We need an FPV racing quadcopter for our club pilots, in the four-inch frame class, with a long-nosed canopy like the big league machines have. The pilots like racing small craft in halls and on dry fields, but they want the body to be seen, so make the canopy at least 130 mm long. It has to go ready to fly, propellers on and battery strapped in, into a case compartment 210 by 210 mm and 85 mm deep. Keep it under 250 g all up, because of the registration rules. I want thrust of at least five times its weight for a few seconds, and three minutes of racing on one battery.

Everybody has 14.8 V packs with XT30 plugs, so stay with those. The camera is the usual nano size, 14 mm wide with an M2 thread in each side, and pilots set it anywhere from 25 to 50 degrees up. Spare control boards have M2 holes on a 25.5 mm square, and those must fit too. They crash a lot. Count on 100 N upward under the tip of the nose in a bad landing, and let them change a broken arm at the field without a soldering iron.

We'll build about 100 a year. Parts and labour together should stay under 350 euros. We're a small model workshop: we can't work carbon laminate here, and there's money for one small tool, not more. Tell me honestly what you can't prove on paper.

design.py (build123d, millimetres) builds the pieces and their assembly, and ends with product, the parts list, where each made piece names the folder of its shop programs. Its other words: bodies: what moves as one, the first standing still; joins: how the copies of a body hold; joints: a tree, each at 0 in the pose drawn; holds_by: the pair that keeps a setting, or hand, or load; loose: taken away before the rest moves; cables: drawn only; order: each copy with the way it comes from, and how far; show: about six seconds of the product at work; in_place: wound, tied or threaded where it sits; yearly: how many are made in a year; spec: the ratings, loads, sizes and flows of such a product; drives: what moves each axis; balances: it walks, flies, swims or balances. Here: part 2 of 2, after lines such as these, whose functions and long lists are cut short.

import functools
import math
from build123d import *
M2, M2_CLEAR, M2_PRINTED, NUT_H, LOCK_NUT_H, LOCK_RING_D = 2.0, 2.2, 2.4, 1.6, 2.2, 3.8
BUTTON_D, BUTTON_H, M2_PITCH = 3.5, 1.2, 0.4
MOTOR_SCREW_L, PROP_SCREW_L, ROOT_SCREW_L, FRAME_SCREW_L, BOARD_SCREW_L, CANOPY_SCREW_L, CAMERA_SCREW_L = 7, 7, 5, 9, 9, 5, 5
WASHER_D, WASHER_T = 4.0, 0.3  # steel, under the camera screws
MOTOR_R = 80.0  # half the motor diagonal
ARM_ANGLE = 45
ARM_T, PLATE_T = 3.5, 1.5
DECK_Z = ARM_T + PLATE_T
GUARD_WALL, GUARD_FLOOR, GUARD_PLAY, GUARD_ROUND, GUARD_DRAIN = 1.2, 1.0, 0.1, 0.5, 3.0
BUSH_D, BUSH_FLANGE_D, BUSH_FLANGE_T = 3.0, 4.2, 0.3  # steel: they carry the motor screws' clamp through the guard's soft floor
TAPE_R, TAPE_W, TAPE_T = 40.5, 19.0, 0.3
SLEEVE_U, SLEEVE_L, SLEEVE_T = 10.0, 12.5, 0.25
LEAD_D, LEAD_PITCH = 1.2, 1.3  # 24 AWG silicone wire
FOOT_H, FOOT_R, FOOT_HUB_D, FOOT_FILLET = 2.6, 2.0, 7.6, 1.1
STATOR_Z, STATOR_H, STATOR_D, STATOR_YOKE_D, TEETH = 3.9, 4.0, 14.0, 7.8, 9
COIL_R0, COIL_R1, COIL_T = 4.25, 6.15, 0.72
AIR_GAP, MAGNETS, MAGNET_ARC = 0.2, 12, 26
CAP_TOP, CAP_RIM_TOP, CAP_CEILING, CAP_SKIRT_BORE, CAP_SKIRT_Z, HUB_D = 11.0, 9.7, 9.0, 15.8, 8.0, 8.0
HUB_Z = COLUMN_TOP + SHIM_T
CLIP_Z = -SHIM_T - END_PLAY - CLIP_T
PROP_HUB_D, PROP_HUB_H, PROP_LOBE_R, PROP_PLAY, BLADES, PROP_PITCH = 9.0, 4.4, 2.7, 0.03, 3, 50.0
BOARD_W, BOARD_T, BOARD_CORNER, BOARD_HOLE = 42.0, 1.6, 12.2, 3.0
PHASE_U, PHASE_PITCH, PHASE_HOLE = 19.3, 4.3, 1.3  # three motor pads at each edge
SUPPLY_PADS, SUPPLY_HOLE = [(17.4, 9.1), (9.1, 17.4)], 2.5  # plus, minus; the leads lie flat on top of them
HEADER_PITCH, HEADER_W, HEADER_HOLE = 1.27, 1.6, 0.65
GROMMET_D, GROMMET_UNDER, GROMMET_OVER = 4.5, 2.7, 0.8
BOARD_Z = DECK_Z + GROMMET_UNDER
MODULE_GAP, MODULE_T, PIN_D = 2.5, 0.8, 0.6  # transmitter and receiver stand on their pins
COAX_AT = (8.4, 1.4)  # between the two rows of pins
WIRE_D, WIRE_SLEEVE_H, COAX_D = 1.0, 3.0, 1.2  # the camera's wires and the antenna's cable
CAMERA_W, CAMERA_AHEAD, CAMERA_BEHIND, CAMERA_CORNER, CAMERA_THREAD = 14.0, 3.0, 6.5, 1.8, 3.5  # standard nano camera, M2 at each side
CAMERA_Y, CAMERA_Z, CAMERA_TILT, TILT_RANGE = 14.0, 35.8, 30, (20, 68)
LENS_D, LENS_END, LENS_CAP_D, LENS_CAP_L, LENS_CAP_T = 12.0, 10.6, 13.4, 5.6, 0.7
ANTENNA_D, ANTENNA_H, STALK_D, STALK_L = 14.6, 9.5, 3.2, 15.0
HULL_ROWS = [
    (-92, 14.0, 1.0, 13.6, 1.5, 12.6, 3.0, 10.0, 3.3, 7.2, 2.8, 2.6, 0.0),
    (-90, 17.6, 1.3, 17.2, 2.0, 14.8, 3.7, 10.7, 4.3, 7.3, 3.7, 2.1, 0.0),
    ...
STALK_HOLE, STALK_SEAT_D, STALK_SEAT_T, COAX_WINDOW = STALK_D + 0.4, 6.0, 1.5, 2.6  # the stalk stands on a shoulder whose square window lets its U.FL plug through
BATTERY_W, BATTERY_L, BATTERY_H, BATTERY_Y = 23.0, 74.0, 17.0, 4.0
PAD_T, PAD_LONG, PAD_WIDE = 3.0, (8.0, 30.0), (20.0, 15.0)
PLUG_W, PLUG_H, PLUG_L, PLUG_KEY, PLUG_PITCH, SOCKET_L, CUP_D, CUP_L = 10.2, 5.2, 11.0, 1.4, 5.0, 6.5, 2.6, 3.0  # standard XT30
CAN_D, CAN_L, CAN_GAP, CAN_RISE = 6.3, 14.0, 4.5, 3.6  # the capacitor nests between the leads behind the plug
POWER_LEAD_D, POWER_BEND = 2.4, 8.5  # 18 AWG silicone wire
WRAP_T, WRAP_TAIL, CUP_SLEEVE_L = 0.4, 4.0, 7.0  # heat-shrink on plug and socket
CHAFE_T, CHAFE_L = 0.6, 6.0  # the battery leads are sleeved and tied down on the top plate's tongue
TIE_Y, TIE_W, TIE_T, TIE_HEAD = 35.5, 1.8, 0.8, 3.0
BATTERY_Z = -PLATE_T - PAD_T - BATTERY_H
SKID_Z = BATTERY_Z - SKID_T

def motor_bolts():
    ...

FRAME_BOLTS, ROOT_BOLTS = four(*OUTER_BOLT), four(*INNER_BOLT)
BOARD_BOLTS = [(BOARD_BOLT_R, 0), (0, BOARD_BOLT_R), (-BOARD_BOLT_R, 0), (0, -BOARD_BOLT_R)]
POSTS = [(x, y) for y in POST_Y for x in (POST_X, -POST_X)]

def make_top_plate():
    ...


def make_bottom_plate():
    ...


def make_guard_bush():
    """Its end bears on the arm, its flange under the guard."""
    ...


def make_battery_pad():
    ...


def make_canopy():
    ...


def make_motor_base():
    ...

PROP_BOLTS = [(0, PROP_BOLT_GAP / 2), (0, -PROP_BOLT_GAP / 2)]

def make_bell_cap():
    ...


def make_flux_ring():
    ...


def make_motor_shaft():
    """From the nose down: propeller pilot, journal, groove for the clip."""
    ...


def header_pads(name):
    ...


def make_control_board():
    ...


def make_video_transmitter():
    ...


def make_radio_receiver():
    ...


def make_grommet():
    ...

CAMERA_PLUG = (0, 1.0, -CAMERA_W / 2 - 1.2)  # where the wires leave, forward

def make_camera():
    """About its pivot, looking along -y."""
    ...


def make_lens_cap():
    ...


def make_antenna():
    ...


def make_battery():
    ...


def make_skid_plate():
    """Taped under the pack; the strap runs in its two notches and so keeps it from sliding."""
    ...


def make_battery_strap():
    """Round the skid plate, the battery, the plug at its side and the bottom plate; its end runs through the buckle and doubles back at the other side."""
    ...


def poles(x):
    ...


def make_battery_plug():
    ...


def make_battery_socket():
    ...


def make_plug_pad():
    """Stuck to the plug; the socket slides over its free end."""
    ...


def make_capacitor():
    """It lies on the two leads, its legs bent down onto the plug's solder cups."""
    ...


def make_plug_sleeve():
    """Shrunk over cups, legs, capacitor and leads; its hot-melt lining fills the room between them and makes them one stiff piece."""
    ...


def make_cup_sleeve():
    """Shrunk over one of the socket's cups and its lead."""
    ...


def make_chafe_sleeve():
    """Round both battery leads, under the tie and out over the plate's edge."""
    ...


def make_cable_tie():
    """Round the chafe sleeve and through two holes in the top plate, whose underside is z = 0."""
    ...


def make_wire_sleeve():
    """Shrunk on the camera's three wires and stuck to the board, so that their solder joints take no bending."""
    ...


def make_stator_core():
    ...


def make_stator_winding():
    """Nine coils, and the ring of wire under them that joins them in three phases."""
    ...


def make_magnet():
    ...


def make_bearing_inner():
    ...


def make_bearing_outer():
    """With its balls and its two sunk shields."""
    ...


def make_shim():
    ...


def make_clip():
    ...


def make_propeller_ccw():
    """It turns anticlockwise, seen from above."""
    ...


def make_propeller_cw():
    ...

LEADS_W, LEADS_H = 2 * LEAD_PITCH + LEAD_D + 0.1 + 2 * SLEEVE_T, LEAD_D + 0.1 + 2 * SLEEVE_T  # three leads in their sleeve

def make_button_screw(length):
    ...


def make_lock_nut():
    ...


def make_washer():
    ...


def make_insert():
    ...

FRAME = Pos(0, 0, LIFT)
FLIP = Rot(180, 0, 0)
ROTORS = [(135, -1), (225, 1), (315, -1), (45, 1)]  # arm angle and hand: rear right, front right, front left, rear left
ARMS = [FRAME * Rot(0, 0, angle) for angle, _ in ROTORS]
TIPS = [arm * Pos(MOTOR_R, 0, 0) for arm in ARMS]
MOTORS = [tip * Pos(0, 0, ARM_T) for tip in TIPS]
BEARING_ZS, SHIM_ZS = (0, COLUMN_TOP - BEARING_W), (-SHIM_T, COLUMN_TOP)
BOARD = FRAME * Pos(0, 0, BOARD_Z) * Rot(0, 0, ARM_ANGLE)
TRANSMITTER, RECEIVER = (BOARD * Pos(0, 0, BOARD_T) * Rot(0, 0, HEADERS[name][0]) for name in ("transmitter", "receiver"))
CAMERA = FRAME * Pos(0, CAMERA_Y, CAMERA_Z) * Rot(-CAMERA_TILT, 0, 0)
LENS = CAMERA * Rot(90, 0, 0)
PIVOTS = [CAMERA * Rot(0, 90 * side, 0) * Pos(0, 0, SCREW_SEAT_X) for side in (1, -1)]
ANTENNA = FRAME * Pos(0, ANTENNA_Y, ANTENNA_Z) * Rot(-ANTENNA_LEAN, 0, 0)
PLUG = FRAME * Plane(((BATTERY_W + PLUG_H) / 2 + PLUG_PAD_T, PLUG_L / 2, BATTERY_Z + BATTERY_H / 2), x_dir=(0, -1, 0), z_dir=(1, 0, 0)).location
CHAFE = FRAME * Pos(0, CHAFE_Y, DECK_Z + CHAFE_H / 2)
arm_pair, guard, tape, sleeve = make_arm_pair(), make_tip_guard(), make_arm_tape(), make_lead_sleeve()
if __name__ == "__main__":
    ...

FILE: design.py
    base, core, winding, inner, outer = make_motor_base(), make_stator_core(), make_stator_winding(), make_bearing_inner(), make_bearing_outer()
    cap, flux_ring, magnet, shaft, shim, clip = make_bell_cap(), make_flux_ring(), make_magnet(), make_motor_shaft(), make_shim(), make_clip()
    cw, ccw, grommet, lock_nut, insert = make_propeller_cw(), make_propeller_ccw(), make_grommet(), make_lock_nut(), make_insert()
    button, washer, bush, cup_sleeve = functools.cache(make_button_screw), make_washer(), make_guard_bush(), make_cup_sleeve()
    assembly = Compound(children=[
        FRAME * Pos(0, 0, -PLATE_T) * make_bottom_plate(),  # Bottom plate-1
        *[FRAME * Rot(0, 0, angle) * arm_pair for angle in (0, 180)],  # Arm pair
        FRAME * Pos(0, 0, ARM_T) * make_top_plate(),  # Top plate-1
        *[FRAME * Pos(x, y, -PLATE_T) * FLIP * button(FRAME_SCREW_L) for x, y in FRAME_BOLTS],  # Frame screw
        *[FRAME * Pos(x, y, DECK_Z) * lock_nut for x, y in FRAME_BOLTS],  # Frame nut
        *[FRAME * Pos(x, y, -PLATE_T) * FLIP * button(ROOT_SCREW_L) for x, y in ROOT_BOLTS],  # Root screw
        *[tip * guard for tip in TIPS],  # Tip guard
        *[tip * bolt * bush for tip in TIPS for bolt in motor_bolts()],  # Guard bush
        *[tip * bolt * Pos(0, 0, -GUARD_FLOOR - BUSH_FLANGE_T) * FLIP * button(MOTOR_SCREW_L) for tip in TIPS for bolt in motor_bolts()],  # Motor screw
        *[motor * base for motor in MOTORS],  # Motor base
        *[motor * core for motor in MOTORS],  # Stator core
        *[motor * winding for motor in MOTORS],  # Stator winding
        *[motor * Pos(0, 0, z) * outer for motor in MOTORS for z in BEARING_ZS],  # Bearing outer ring
        *[motor * Pos(0, 0, z) * inner for motor in MOTORS for z in BEARING_ZS],  # Bearing inner ring
        *[motor * Pos(0, 0, z) * shim for motor in MOTORS for z in SHIM_ZS],  # Shim
        *[motor * Pos(0, 0, CLIP_Z) * clip for motor in MOTORS],  # Shaft clip
        *[motor * shaft for motor in MOTORS],  # Motor shaft
        *[motor * cap for motor in MOTORS],  # Bell cap
        *[motor * flux_ring for motor in MOTORS],  # Flux ring
        *[motor * Rot(0, 0, k * 360 / MAGNETS) * magnet for motor in MOTORS for k in range(MAGNETS)],  # Magnet
        *[motor * Pos(0, 0, CAP_TOP) * cw for motor in MOTORS[0::2]],  # Propeller CW
        *[motor * Pos(0, 0, CAP_TOP) * ccw for motor in MOTORS[1::2]],  # Propeller CCW
        *[motor * Pos(x, y, CAP_TOP + PROP_HUB_H) * button(PROP_SCREW_L) for motor in MOTORS for x, y in PROP_BOLTS],  # Propeller screw
        *[motor * sleeve for motor in MOTORS],  # Lead sleeve
        *[arm * tape for arm in ARMS],  # Arm tape
        BOARD * make_control_board(),  # Control board-1
        *[FRAME * Pos(x, y, DECK_Z) * grommet for x, y in BOARD_BOLTS],  # Grommet
        *[FRAME * Pos(x, y, ARM_T) * FLIP * button(BOARD_SCREW_L) for x, y in BOARD_BOLTS],  # Board screw
        *[FRAME * Pos(x, y, BOARD_Z + BOARD_T + GROMMET_OVER) * Rot(0, 0, 90) * lock_nut for x, y in BOARD_BOLTS],  # Board nut
        BOARD * Pos(*header_pads("camera")[1], BOARD_T) * make_wire_sleeve(),  # Wire sleeve-1
        TRANSMITTER * make_video_transmitter(),  # Video transmitter-1
        RECEIVER * make_radio_receiver(),  # Radio receiver-1
        FRAME * make_canopy(),  # Canopy-1
        *[FRAME * Pos(x, y, DECK_Z) * FLIP * insert for x, y in POSTS],  # Canopy insert
        *[FRAME * Pos(x, y, ARM_T) * FLIP * button(CANOPY_SCREW_L) for x, y in POSTS],  # Canopy screw
        CAMERA * make_camera(),  # Camera-1
        *[pivot * washer for pivot in PIVOTS],  # Camera washer
        *[pivot * Pos(0, 0, WASHER_T) * button(CAMERA_SCREW_L) for pivot in PIVOTS],  # Camera screw
        LENS * Pos(0, 0, LENS_END + LENS_CAP_T - LENS_CAP_L) * make_lens_cap(),  # Lens cap-1
        ANTENNA * make_antenna(),  # Antenna-1
        FRAME * Pos(0, 0, -PLATE_T - PAD_T) * make_battery_pad(),  # Battery pad-1
        FRAME * Pos(0, BATTERY_Y, BATTERY_Z) * make_battery(),  # Battery-1
        FRAME * Pos(0, BATTERY_Y, SKID_Z) * make_skid_plate(),  # Skid plate-1
        FRAME * make_battery_strap(),  # Battery strap-1
        PLUG * make_battery_plug(),  # Battery plug-1
        PLUG * make_battery_socket(),  # Battery socket-1
        PLUG * make_capacitor(),  # Capacitor-1
        PLUG * make_plug_pad(),  # Plug pad-1
        PLUG * make_plug_sleeve(),  # Plug sleeve-1
        *[PLUG * pole * cup_sleeve for pole in poles(PLUG_L + SOCKET_L)],  # Cup sleeve
        CHAFE * make_chafe_sleeve(),  # Chafe sleeve-1
        FRAME * Pos(0, TIE_Y, ARM_T) * make_cable_tie(),  # Cable tie-1
    ])


# ================================================================ product
def point(place, *xyz):
    return [round(v, 2) for v in (place * Pos(*xyz)).position]


def way(place, *xyz):
    return [round(v, 3) for v in (place * Pos(*xyz)).position - place.position]


def copies(name, count, group=0):
    return [f"{name}-{group * count + k + 1}" for k in range(count)]


def held(place, xyz, heading):
    return point(place, *xyz), way(place, *heading)


def free(place, path):
    return [(point(place, *xyz), None) for xyz in path]


def cable(d, finish, stations, start="frame"):
    """Through held and free stations; at a free one it runs along the circle through its neighbours."""
    through = []
    for k, (here, heading) in enumerate(stations):
        if not heading:
            before, after = Vector(here) - Vector(stations[k - 1][0]), Vector(stations[k + 1][0]) - Vector(here)
            heading = before / before.length ** 2 + after / after.length ** 2
        through.append(["frame" if k else start, here, [round(v, 3) for v in Vector(heading).normalized()]])
    return {"d": d, "finish": finish, "through": through}


# The free runs of the cables; none bends tighter than three diameters
MOTOR_RUNS = [[(35, -1.6, 4.8), (28, -2.9, 5.8), (26.2, -3.3, 6.7), (20.7, -4.2, 9.9)],
              [(34, 0.9, 4.9), (28.1, 2.9, 6.2), (25.3, 2.1, 7.9), (21.6, 0.4, 9.8)],
              [(35, 2.4, 4.6), (27.4, 3.9, 5.4), (25.4, 3.7, 7), (21.1, 4.1, 9.8)]]
CAMERA_RUNS = [[(-3.4, 2.7, 30.9), (-6.2, -5.8, 31.2), (-5.8, -13.7, 30), (0.1, -17.2, 27.8), (4.8, -11.6, 26.9), (4.7, -2, 26.4), (7.8, 3.4, 23.8), (14.7, 5.2, 18.6)],
               [(-2.1, 2.2, 29.9), (-4.8, -4.7, 29.1), (-4.4, -11.9, 27.9), (0.7, -14.2, 26.3), (5.1, -9.2, 25.1), (5, 0, 24.3), (8.3, 5.2, 22.1), (15.6, 6.6, 17.9)],
               [(-0.6, 1.8, 28.5), (-3.4, -2.9, 26.8), (-4.9, -10, 24.9), (0.7, -13.3, 23.4), (5.1, -8.3, 22.6), (4.3, 1.1, 22.1), (8.1, 7.1, 20.7), (16.4, 7.9, 17.5)]]
COAX_RUN = [(-4.3, 4.2, 16), (-11, 2.9, 14.5), (-16.9, 11.6, 15.5), (-9.2, 15.8, 17.7), (1.6, 10.8, 18.1), (7.6, 13.1, 19.4), (8.3, 19.5, 20), (0.8, 27.9, 19.7), (0.1, 29.6, 20.8)]
PAD_RUN = [(4.1, 21.8, 10.4), (1.8, 27.6, 8.2), (1.3, 31.4, 7.0)]
PLUG_RUNS = [[(3.3, 46.2, 4.9), (9.2, 49.1, -0.9), (15.2, 43.8, -8.2)],
             [(0, 46.7, 4.1), (8.2, 50.4, -4.8), (14.3, 44.9, -12.3)]]
PAD_HEADING, COAX_HEADING = 35, 165  # degrees: inward from straight back, and on the transmitter


def motor_lead(arm, k):
    """From the winding through sleeve and tape, past the frame nut, onto the top of its pad."""
    v, lying, inward = (k - 1) * LEAD_PITCH, ARM_T + LEADS_H / 2, (-1, 0, 0)
    return cable(LEAD_D, "black rubber", [
        held(arm, (MOTOR_R - 5.4, v, ARM_T + STATOR_Z - COIL_T - 0.3), (-1, 0, -0.8)), held(arm, (MOTOR_R - SLEEVE_U, v, lying), inward),
        held(arm, (TAPE_R, v, lying), inward), *free(arm, MOTOR_RUNS[k]), held(arm, (PHASE_U, (k - 1) * PHASE_PITCH, BOARD_Z + BOARD_T + LEAD_D / 2), inward)])


def camera_wire(k, finish):
    """From the camera's plug in a loop under the deck opening, long enough to lift the canopy off, then down into its pad."""
    (x, y, z), pad = CAMERA_PLUG, header_pads("camera")[k]
    return cable(WIRE_D, finish, [held(CAMERA, (x + (k - 1) * HEADER_PITCH, y, z), (0, -1, 0)), *free(FRAME, CAMERA_RUNS[k]),
                                  *(held(BOARD, (*pad, BOARD_T + rise), DOWN) for rise in (WIRE_SLEEVE_H, 0))], start="camera")


def coax():
    """In a loop over the board, so that it is plugged in with the canopy lifted clear."""
    socket = TRANSMITTER * Pos(*COAX_AT, MODULE_GAP + MODULE_T + 1.5) * Rot(0, 0, COAX_HEADING)
    return cable(COAX_D, "black rubber", [held(socket, (0, 0, 0), (1, 0, 0)), *free(FRAME, COAX_RUN),
                                          *(held(ANTENNA, (0, 0, -STALK_L - under), UP) for under in (STALK_SEAT_T, 0))])


def board_lead(k, finish):
    """From the top of its pad under the rear bulkhead, through the tied sleeve, and round the pack's corner to the plug."""
    hand, pole = 1 - 2 * k, (2 * k - 1) * PLUG_PITCH / 2
    pad = BOARD * Pos(*SUPPLY_PADS[k], BOARD_T + POWER_LEAD_D / 2) * Rot(0, 0, hand * PAD_HEADING - ARM_ANGLE)
    return cable(POWER_LEAD_D, finish, [
        held(pad, (0, 0, 0), (0, 1, 0)), *free(FRAME, [(hand * x, y, z) for x, y, z in PAD_RUN]),
        *(held(CHAFE, (hand * POWER_LEAD_D / 2, end * CHAFE_L / 2, 0), (0, 1, 0)) for end in (-1, 1)),
        *free(FRAME, PLUG_RUNS[k]), *(held(PLUG, (x, pole, 0), (1, 0, 0)) for x in (-CAN_GAP - CAN_L - WRAP_TAIL, -CUP_L))])


def pack_lead(k, finish):
    """From the socket forward, and in a half turn into the pack's front."""
    pole, front = (2 * k - 1) * PLUG_PITCH / 2, PLUG_L / 2 - BATTERY_Y + BATTERY_L / 2
    centre = PLUG * Pos(front, pole, -POWER_BEND)
    return cable(POWER_LEAD_D, finish, [held(PLUG, (PLUG_L + SOCKET_L + CUP_L, pole, 0), (1, 0, 0)),
                                        *(held(centre * Rot(0, angle, 0), (0, 0, POWER_BEND), (1, 0, 0)) for angle in range(0, 181, 45))])


def motor_copies(n):
    """The standing and the turning parts of one motor."""
    standing = [*(f"{name}-{n + 1}" for name in ("Motor base", "Stator core", "Stator winding")), *copies("Bearing outer ring", 2, n)]
    turning = [*(f"{name}-{n + 1}" for name in ("Bell cap", "Flux ring", "Motor shaft", "Shaft clip")), *copies("Magnet", MAGNETS, n),
               *copies("Shim", 2, n), *copies("Bearing inner ring", 2, n)]
    return standing, turning


def rotor_copies(n):
    hand = "CW" if ROTORS[n][1] < 0 else "CCW"
    return [*motor_copies(n)[1], f"Propeller {hand}-{n // 2 + 1}", *copies("Propeller screw", 2, n)]


def tape_joins(n):
    return [[f"Arm tape-{n + 1}", f"Arm pair-{1 if ROTORS[n][0] < 180 else 2}", "glue"], [f"Lead sleeve-{n + 1}", f"Arm tape-{n + 1}", "glue"]]


UP, DOWN = [0, 0, 1], [0, 0, -1]


def put(names, side, travel):
    return {"put": [names] if isinstance(names, str) else names, "from": side, "travel": travel}


def motor_steps(n):
    standing, turning = motor_copies(n)
    return [put(standing + turning, UP, 10), put(copies("Motor screw", 4, n), DOWN, 10)]


def m2_holes(places, z0, z1):
    return [{"male": False, "d": M2, "pitch": M2_PITCH, "from": [round(x, 3), round(y, 3), z0], "to": [round(x, 3), round(y, 3), z1]} for x, y in places]


def m2_button(length, lock="thread lock"):
    return {"bought": f"socket button head screw M2x{length} with {lock}", "material": "bolt steel 23MnB4", "finish": "blackened steel", "grams": 0.2,
            "threads": [{"male": True, "d": M2, "pitch": M2_PITCH, "from": [0, 0, 0], "to": [0, 0, -length]}]}


FRAME_STOCK = {"material": "aluminium 7075-T6", "finish": "black anodised"}
MOTOR = "brushless outrunner motor 1404, 3800 rpm/V, 14.8 V 12 A 170 W, T-mount, balanced"
HEAT_SHRINK = {"material": "rubber", "finish": "black rubber"}
DRY_LOCK = "nylon patch"  # DIN 267-28, fitted dry: a liquid locker would crack the propellers' PC and the camera's ABS
PROPELLER = {"material": "PC", "finish": "clear", "grams": 1.6}
TILT = [TILT_RANGE[0] - CAMERA_TILT, TILT_RANGE[1] - CAMERA_TILT]
THRUST = 3.9  # newtons a rotor at 40,000 rpm, at its peak of 12 A
NOSE_BLOW = 100  # newtons, in a nose-first landing
SPIN = {f"rotor {n + 1}": 360 for n in range(4)}

product = {
    "name": "FPV racing quadcopter with nose canopy",
    "yearly": 100,
    "pieces": {
        "Canopy": {"folder": "canopy", "material": "PA12", "finish": "#303032 paint"},
        "Arm pair": {"folder": "arm_pair", **FRAME_STOCK},
        "Top plate": {"folder": "top_plate", **FRAME_STOCK},
        "Bottom plate": {"folder": "bottom_plate", **FRAME_STOCK},
        "Tip guard": {"folder": "tip_guard", "material": "TPU", "finish": "#e03a22 plastic"},  # 95A; moulded
        "Battery pad": {"folder": "battery_pad", "material": "rubber", "finish": "black rubber"},
        "Skid plate": {"folder": "skid_plate", "material": "PA6", "finish": "black plastic"},
        "Control board": {"folder": "control_board", "material": "FR4"},
        "Motor base": {"bought": MOTOR, "material": "aluminium 7075-T6", "finish": "black anodised", "grams": 0.7,
                       "threads": m2_holes([tuple(bolt.position)[:2] for bolt in motor_bolts()], 0, FOOT_H)},
        "Bell cap": {"bought": MOTOR, "material": "aluminium 7075-T6", "finish": "#28282b anodised", "grams": 0.8, "threads": m2_holes(PROP_BOLTS, CAP_TOP, HUB_Z)},
        "Flux ring": {"bought": MOTOR, "material": "free-cutting steel 11SMnPb30", "finish": "#202022 paint", "grams": 1.75},
        "Motor shaft": {"bought": MOTOR, "material": "stainless steel 420", "finish": "stainless steel", "grams": 0.35},
        "Stator core": {"bought": MOTOR, "material": "electrical steel M270-35A", "finish": "#2f4a3c paint", "grams": 2.1},
        "Stator winding": {"bought": MOTOR, "material": "copper", "finish": "copper", "grams": 1.5},
        "Magnet": {"bought": MOTOR, "material": "neodymium", "finish": "nickel", "grams": 0.11},
        "Bearing outer ring": {"bought": MOTOR, "material": "bearing steel 100Cr6", "finish": "steel", "grams": 0.08},
        "Bearing inner ring": {"bought": MOTOR, "material": "bearing steel 100Cr6", "finish": "steel", "grams": 0.04},
        "Shim": {"bought": MOTOR, "material": "brass", "finish": "brass", "grams": 0.005},
        "Shaft clip": {"bought": MOTOR, "material": "spring steel", "finish": "blackened steel", "grams": 0.03},
        "Propeller CW": {"bought": "propeller 3x2 inch, three blades, T-mount, clockwise", **PROPELLER},
        "Propeller CCW": {"bought": "propeller 3x2 inch, three blades, T-mount, anticlockwise", **PROPELLER},
        "Lead sleeve": {"bought": "heat-shrink sleeve 4 mm", **HEAT_SHRINK, "grams": 0.05},
        "Arm tape": {"bought": "adhesive fabric tape 19 mm", "material": "fabric", "finish": "#222222 fabric", "grams": 0.15},
        "Grommet": {"bought": "silicone board grommet M2", "material": "silicone", "finish": "#2080b0 rubber", "grams": 0.07},
        "Video transmitter": {"bought": "video transmitter module 5.8 GHz 200 mW, 5 V 0.35 A", "material": "FR4", "finish": "#3a3d40 plastic", "grams": 1.2},
        "Radio receiver": {"bought": "radio receiver module 2.4 GHz with ceramic aerial, 5 V 0.1 A", "material": "FR4", "finish": "#1d2a24 plastic", "grams": 0.5},
        "Camera": {"bought": "nano FPV camera 14 mm with lens, 5 V 0.11 A", "material": "ABS", "finish": "black plastic", "grams": 3.5,
                   "threads": [{"male": False, "d": M2, "pitch": M2_PITCH, "from": [side * CAMERA_W / 2, 0, 0], "to": [side * (CAMERA_W / 2 - CAMERA_THREAD), 0, 0]} for side in (1, -1)]},
        "Lens cap": {"bought": "lens cap 12 mm", "material": "LDPE", "finish": "#2c3038 plastic", "grams": 0.2},
        "Antenna": {"bought": "circular polarised antenna 5.8 GHz on 90 mm of coax with U.FL plug", "material": "PC", "finish": "#26262a plastic", "grams": 2.0},
        "Battery": {"bought": "lithium polymer battery pack 4S 14.8 V 550 mAh 95C, charged off the craft", "material": "PVC", "finish": "#26282c plastic", "grams": 62},
        "Battery strap": {"bought": "hook-and-loop battery strap 10 mm with buckle", "material": "fabric", "finish": "#151515 fabric", "grams": 1.2},
        "Battery plug": {"bought": "XT30 plug", "material": "PA6", "finish": "#e8b020 plastic", "grams": 0.9},
        "Battery socket": {"bought": "XT30 socket", "material": "PA6", "finish": "#e8b020 plastic", "grams": 0.9},
        "Capacitor": {"bought": "electrolytic capacitor 220 uF 25 V low ESR", "material": "aluminium", "finish": "#565a62 plastic", "grams": 0.7},
        "Plug sleeve": {"bought": "adhesive-lined heat-shrink sleeve 12 mm", **HEAT_SHRINK, "finish": "#45474d rubber", "grams": 0.7},
        "Plug pad": {"bought": "self-adhesive foam tape 9x1.5", "material": "foam", "finish": "black rubber", "grams": 0.04},
        "Cup sleeve": {"bought": "adhesive-lined heat-shrink sleeve 4 mm", **HEAT_SHRINK, "grams": 0.04},
        "Chafe sleeve": {"bought": "silicone sleeve 4x0.6", "material": "silicone", "finish": "black rubber", "grams": 0.07},
        "Cable tie": {"bought": "cable tie 1.8 mm", "material": "PA6", "finish": "black plastic", "grams": 0.06},
        "Wire sleeve": {"bought": "adhesive-lined heat-shrink sleeve 3 mm", **HEAT_SHRINK, "grams": 0.02},
        "Frame screw": m2_button(FRAME_SCREW_L),
        "Root screw": m2_button(ROOT_SCREW_L),
        "Motor screw": m2_button(MOTOR_SCREW_L),
        "Propeller screw": m2_button(PROP_SCREW_L, DRY_LOCK),
        "Board screw": m2_button(BOARD_SCREW_L),
        "Canopy screw": m2_button(CANOPY_SCREW_L),
        "Camera screw": m2_button(CAMERA_SCREW_L, DRY_LOCK),
        "Camera washer": {"bought": "steel washer 2.2x4x0.3", "material": "steel DC01", "finish": "blackened steel", "grams": 0.02},
        "Guard bush": {"bought": "flanged steel spacer bush 2.2x3x1", "material": "steel DC01", "finish": "blackened steel", "grams": 0.05},
        "Frame nut": {"bought": "ISO10511 M2"},
        "Board nut": {"bought": "ISO10511 M2"},
        "Canopy insert": {"bought": "INSERT M2x4"},
    },
    "bodies": {"frame": ["Bottom plate-1"], **{f"rotor {n + 1}": rotor_copies(n) for n in range(4)},
               "camera": ["Camera-1", *copies("Camera screw", 2), *copies("Camera washer", 2)], "lens cap": ["Lens cap-1"]},
    "joins": [*(join for n in range(4) for join in tape_joins(n)),
              *([insert, "Canopy-1", "press"] for insert in copies("Canopy insert", 4)),  # knurled inserts, melted in
              ["Antenna-1", "Canopy-1", "glue"],  # a bead of silicone, cut to change the antenna
              ["Video transmitter-1", "Control board-1", "solder"], ["Radio receiver-1", "Control board-1", "solder"],
              ["Wire sleeve-1", "Control board-1", "glue"], ["Battery pad-1", "Bottom plate-1", "glue"],
              ["Skid plate-1", "Battery-1", "glue"],  # thin double-sided tape
              ["Cable tie-1", "Top plate-1", "tie"], ["Cable tie-1", "Chafe sleeve-1", "tie"],
              *(["Battery strap-1", name, "tie"] for name in ("Bottom plate-1", "Skid plate-1", "Battery plug-1")),  # drawn tight and shut by hook and loop
              ["Battery socket-1", "Battery plug-1", "press"],  # held by its sprung contacts and pulled by hand
              ["Capacitor-1", "Battery plug-1", "solder"], ["Plug sleeve-1", "Battery plug-1", "glue"], ["Plug pad-1", "Battery plug-1", "glue"],
              *([sleeve, "Battery socket-1", "glue"] for sleeve in copies("Cup sleeve", 2))],
    "joints": [*({"name": f"rotor {n + 1}", "type": "hinge", "on": "frame", "moves": f"rotor {n + 1}", "at": point(MOTORS[n], 0, 0, STATOR_Z), "axis": [0, 0, hand]}
                 for n, (_, hand) in enumerate(ROTORS)),
               {"name": "camera tilt", "type": "hinge", "on": "frame", "moves": "camera", "at": point(CAMERA, 0, 0, 0), "axis": [-1, 0, 0], "range": TILT,
                "holds_by": ["Camera-1", "Canopy-1"]},
               {"name": "lens cap", "type": "slide", "on": "camera", "moves": "lens cap", "at": point(LENS, 0, 0, LENS_END), "axis": way(LENS, 0, 0, 1),
                "range": [0, 25], "loose": True}],
    # Direct drive: 2.5 mN m an ampere, 8 A lasting and 12 A at most; 40,000 rpm under load. All twelve magnets drive and one is named
    "drives": [{"joint": f"rotor {n + 1}", "by": [f"Stator core-{n + 1}", copies("Magnet", MAGNETS, n)[0]], "rated": 0.02, "peak": 0.03, "speed": 240000}
               for n in range(4)],
    "balances": True,  # it flies on its gyro; on the ground it stands on its battery
    # Battery rail: the 4S pack, 14.8 V, 3 A in a hover and 8 A in a race, through the XT30 and two 18 AWG leads to the top of the board's supply pads.
    # The board measures it in a shunt and holds it to the XT30's 15 A lasting and 30 A in bursts; past 40 A it turns all bridges off. As on all such
    # racers there is no fuse and the pack has no protection chip: the overlay warns the pilot, and the pack is charged off the craft through its balance plug.
    # Motors: each has its own bridge, gate drivers and commutation processor at the board's nearest edge, and three 24 AWG leads;
    # in a flip one pair takes 12 A each while the other idles. Back-EMF stands for an encoder.
    # 5 V rail: the board's step-down converter, 2 A, for the camera (three wires), the video transmitter and the receiver (on their pins).
    # Gate rail: the battery rail behind an 8.2 ohm filter resistor, 15 mA, for the twelve gate drivers.
    # 3.3 V rail: the board's regulator, 0.5 A, for processors, gyro, overlay and log memory; two diodes feed it from the 5 V rail or from USB,
    # which powers nothing else. The transmitter's coax runs to the antenna.
    # Stop: the pilot's arming switch or a lost signal turns all bridges off through the receiver; pulling the XT30 cuts the supply.
    "cables": [
        *(motor_lead(arm, k) for arm in ARMS for k in range(3)),
        *(camera_wire(k, finish) for k, finish in enumerate(("#e0b818 rubber", "#e8601c rubber", "black rubber"))), coax(),
        *(lead(k, finish) for lead in (board_lead, pack_lead) for k, finish in enumerate(("#c02820 rubber", "black rubber"))),
    ],
    "order": [
        {"put": ["Bottom plate-1"]}, put(copies("Arm pair", 2), UP, 10), put(copies("Root screw", 4), DOWN, 12),
        put("Top plate-1", UP, 10), put(copies("Frame screw", 4), DOWN, 12), put(copies("Frame nut", 4), UP, 6),
        *({"group": f"guard {n + 1}", "steps": [{"put": [f"Tip guard-{n + 1}"]}, put(copies("Guard bush", 4, n), DOWN, 4)]} for n in range(4)),
        *(put(f"@guard {n + 1}", DOWN, 8) for n in range(4)),
        *(step for n in range(4) for step in motor_steps(n)), {"put": copies("Lead sleeve", 4), "in_place": "threaded"},
        {"group": "board", "steps": [{"put": ["Control board-1"]}, put(copies("Grommet", 4), DOWN, 8),
                                     put(["Video transmitter-1", "Radio receiver-1", "Wire sleeve-1"], UP, 6)]},
        put("@board", UP, 10), put(copies("Board screw", 4), DOWN, 16), put(copies("Board nut", 4), UP, 8), {"put": copies("Arm tape", 4), "in_place": "wound"},
        {"put": ["Chafe sleeve-1"], "in_place": "threaded"}, {"put": ["Cable tie-1"], "in_place": "tied"},
        {"group": "canopy", "steps": [{"put": ["Canopy-1"]}, put(copies("Canopy insert", 4), DOWN, 8), put("Camera-1", way(LENS, 0, 0, 1), 30),
                                      *(put(f"Camera {part}-{k}", [side, 0, 0], 20) for k, side in ((1, 1), (2, -1)) for part in ("washer", "screw")),
                                      put("Antenna-1", way(ANTENNA, 0, 0, 1), 25)]},
        put("@canopy", UP, 40), put(copies("Canopy screw", 4), DOWN, 12), put("Lens cap-1", way(LENS, 0, 0, 1), 12),
        put("Battery pad-1", DOWN, 8), put("Battery-1", DOWN, 10), put("Skid plate-1", DOWN, 10),
        {"group": "plug", "steps": [{"put": ["Battery plug-1"]}, put("Capacitor-1", way(PLUG, 0, 0, 1), 10), {"put": ["Plug sleeve-1"], "in_place": "threaded"},
                                    put("Plug pad-1", way(PLUG, 0, 0, -1), 5)]},
        put("@plug", way(PLUG, 0, 0, 1), 20), {"put": ["Battery strap-1"], "in_place": "threaded"},
        put(copies("Propeller CW", 2) + copies("Propeller CCW", 2), UP, 10), put(copies("Propeller screw", 8), UP, 10),
        {"group": "socket", "steps": [{"put": ["Battery socket-1"]}, put(copies("Cup sleeve", 2), way(PLUG, 1, 0, 0), 6)]}, put("@socket", way(PLUG, 1, 0, 0), 12),
    ],
    "show": [{"move": {"lens cap": 25}, "seconds": 0.7}, {"move": {"camera tilt": 20}, "seconds": 0.7}, {"move": {"camera tilt": 5}, "seconds": 0.5},
             {"move": SPIN, "seconds": 1.2}, {"move": {name: 7 * turn for name, turn in SPIN.items()}, "seconds": 3, "steady": True}],
    "spec": {"grams": 194, "volts": 14.8,
             "loads": [*({"on": f"Bell cap-{n + 1}", "newtons": THRUST, "way": UP} for n in range(4)),
                       {"on": "Canopy-1", "newtons": NOSE_BLOW, "way": UP, "at": point(FRAME, 0, HULL_ROWS[1][0], HULL_ROWS[1][-2])}]},
}
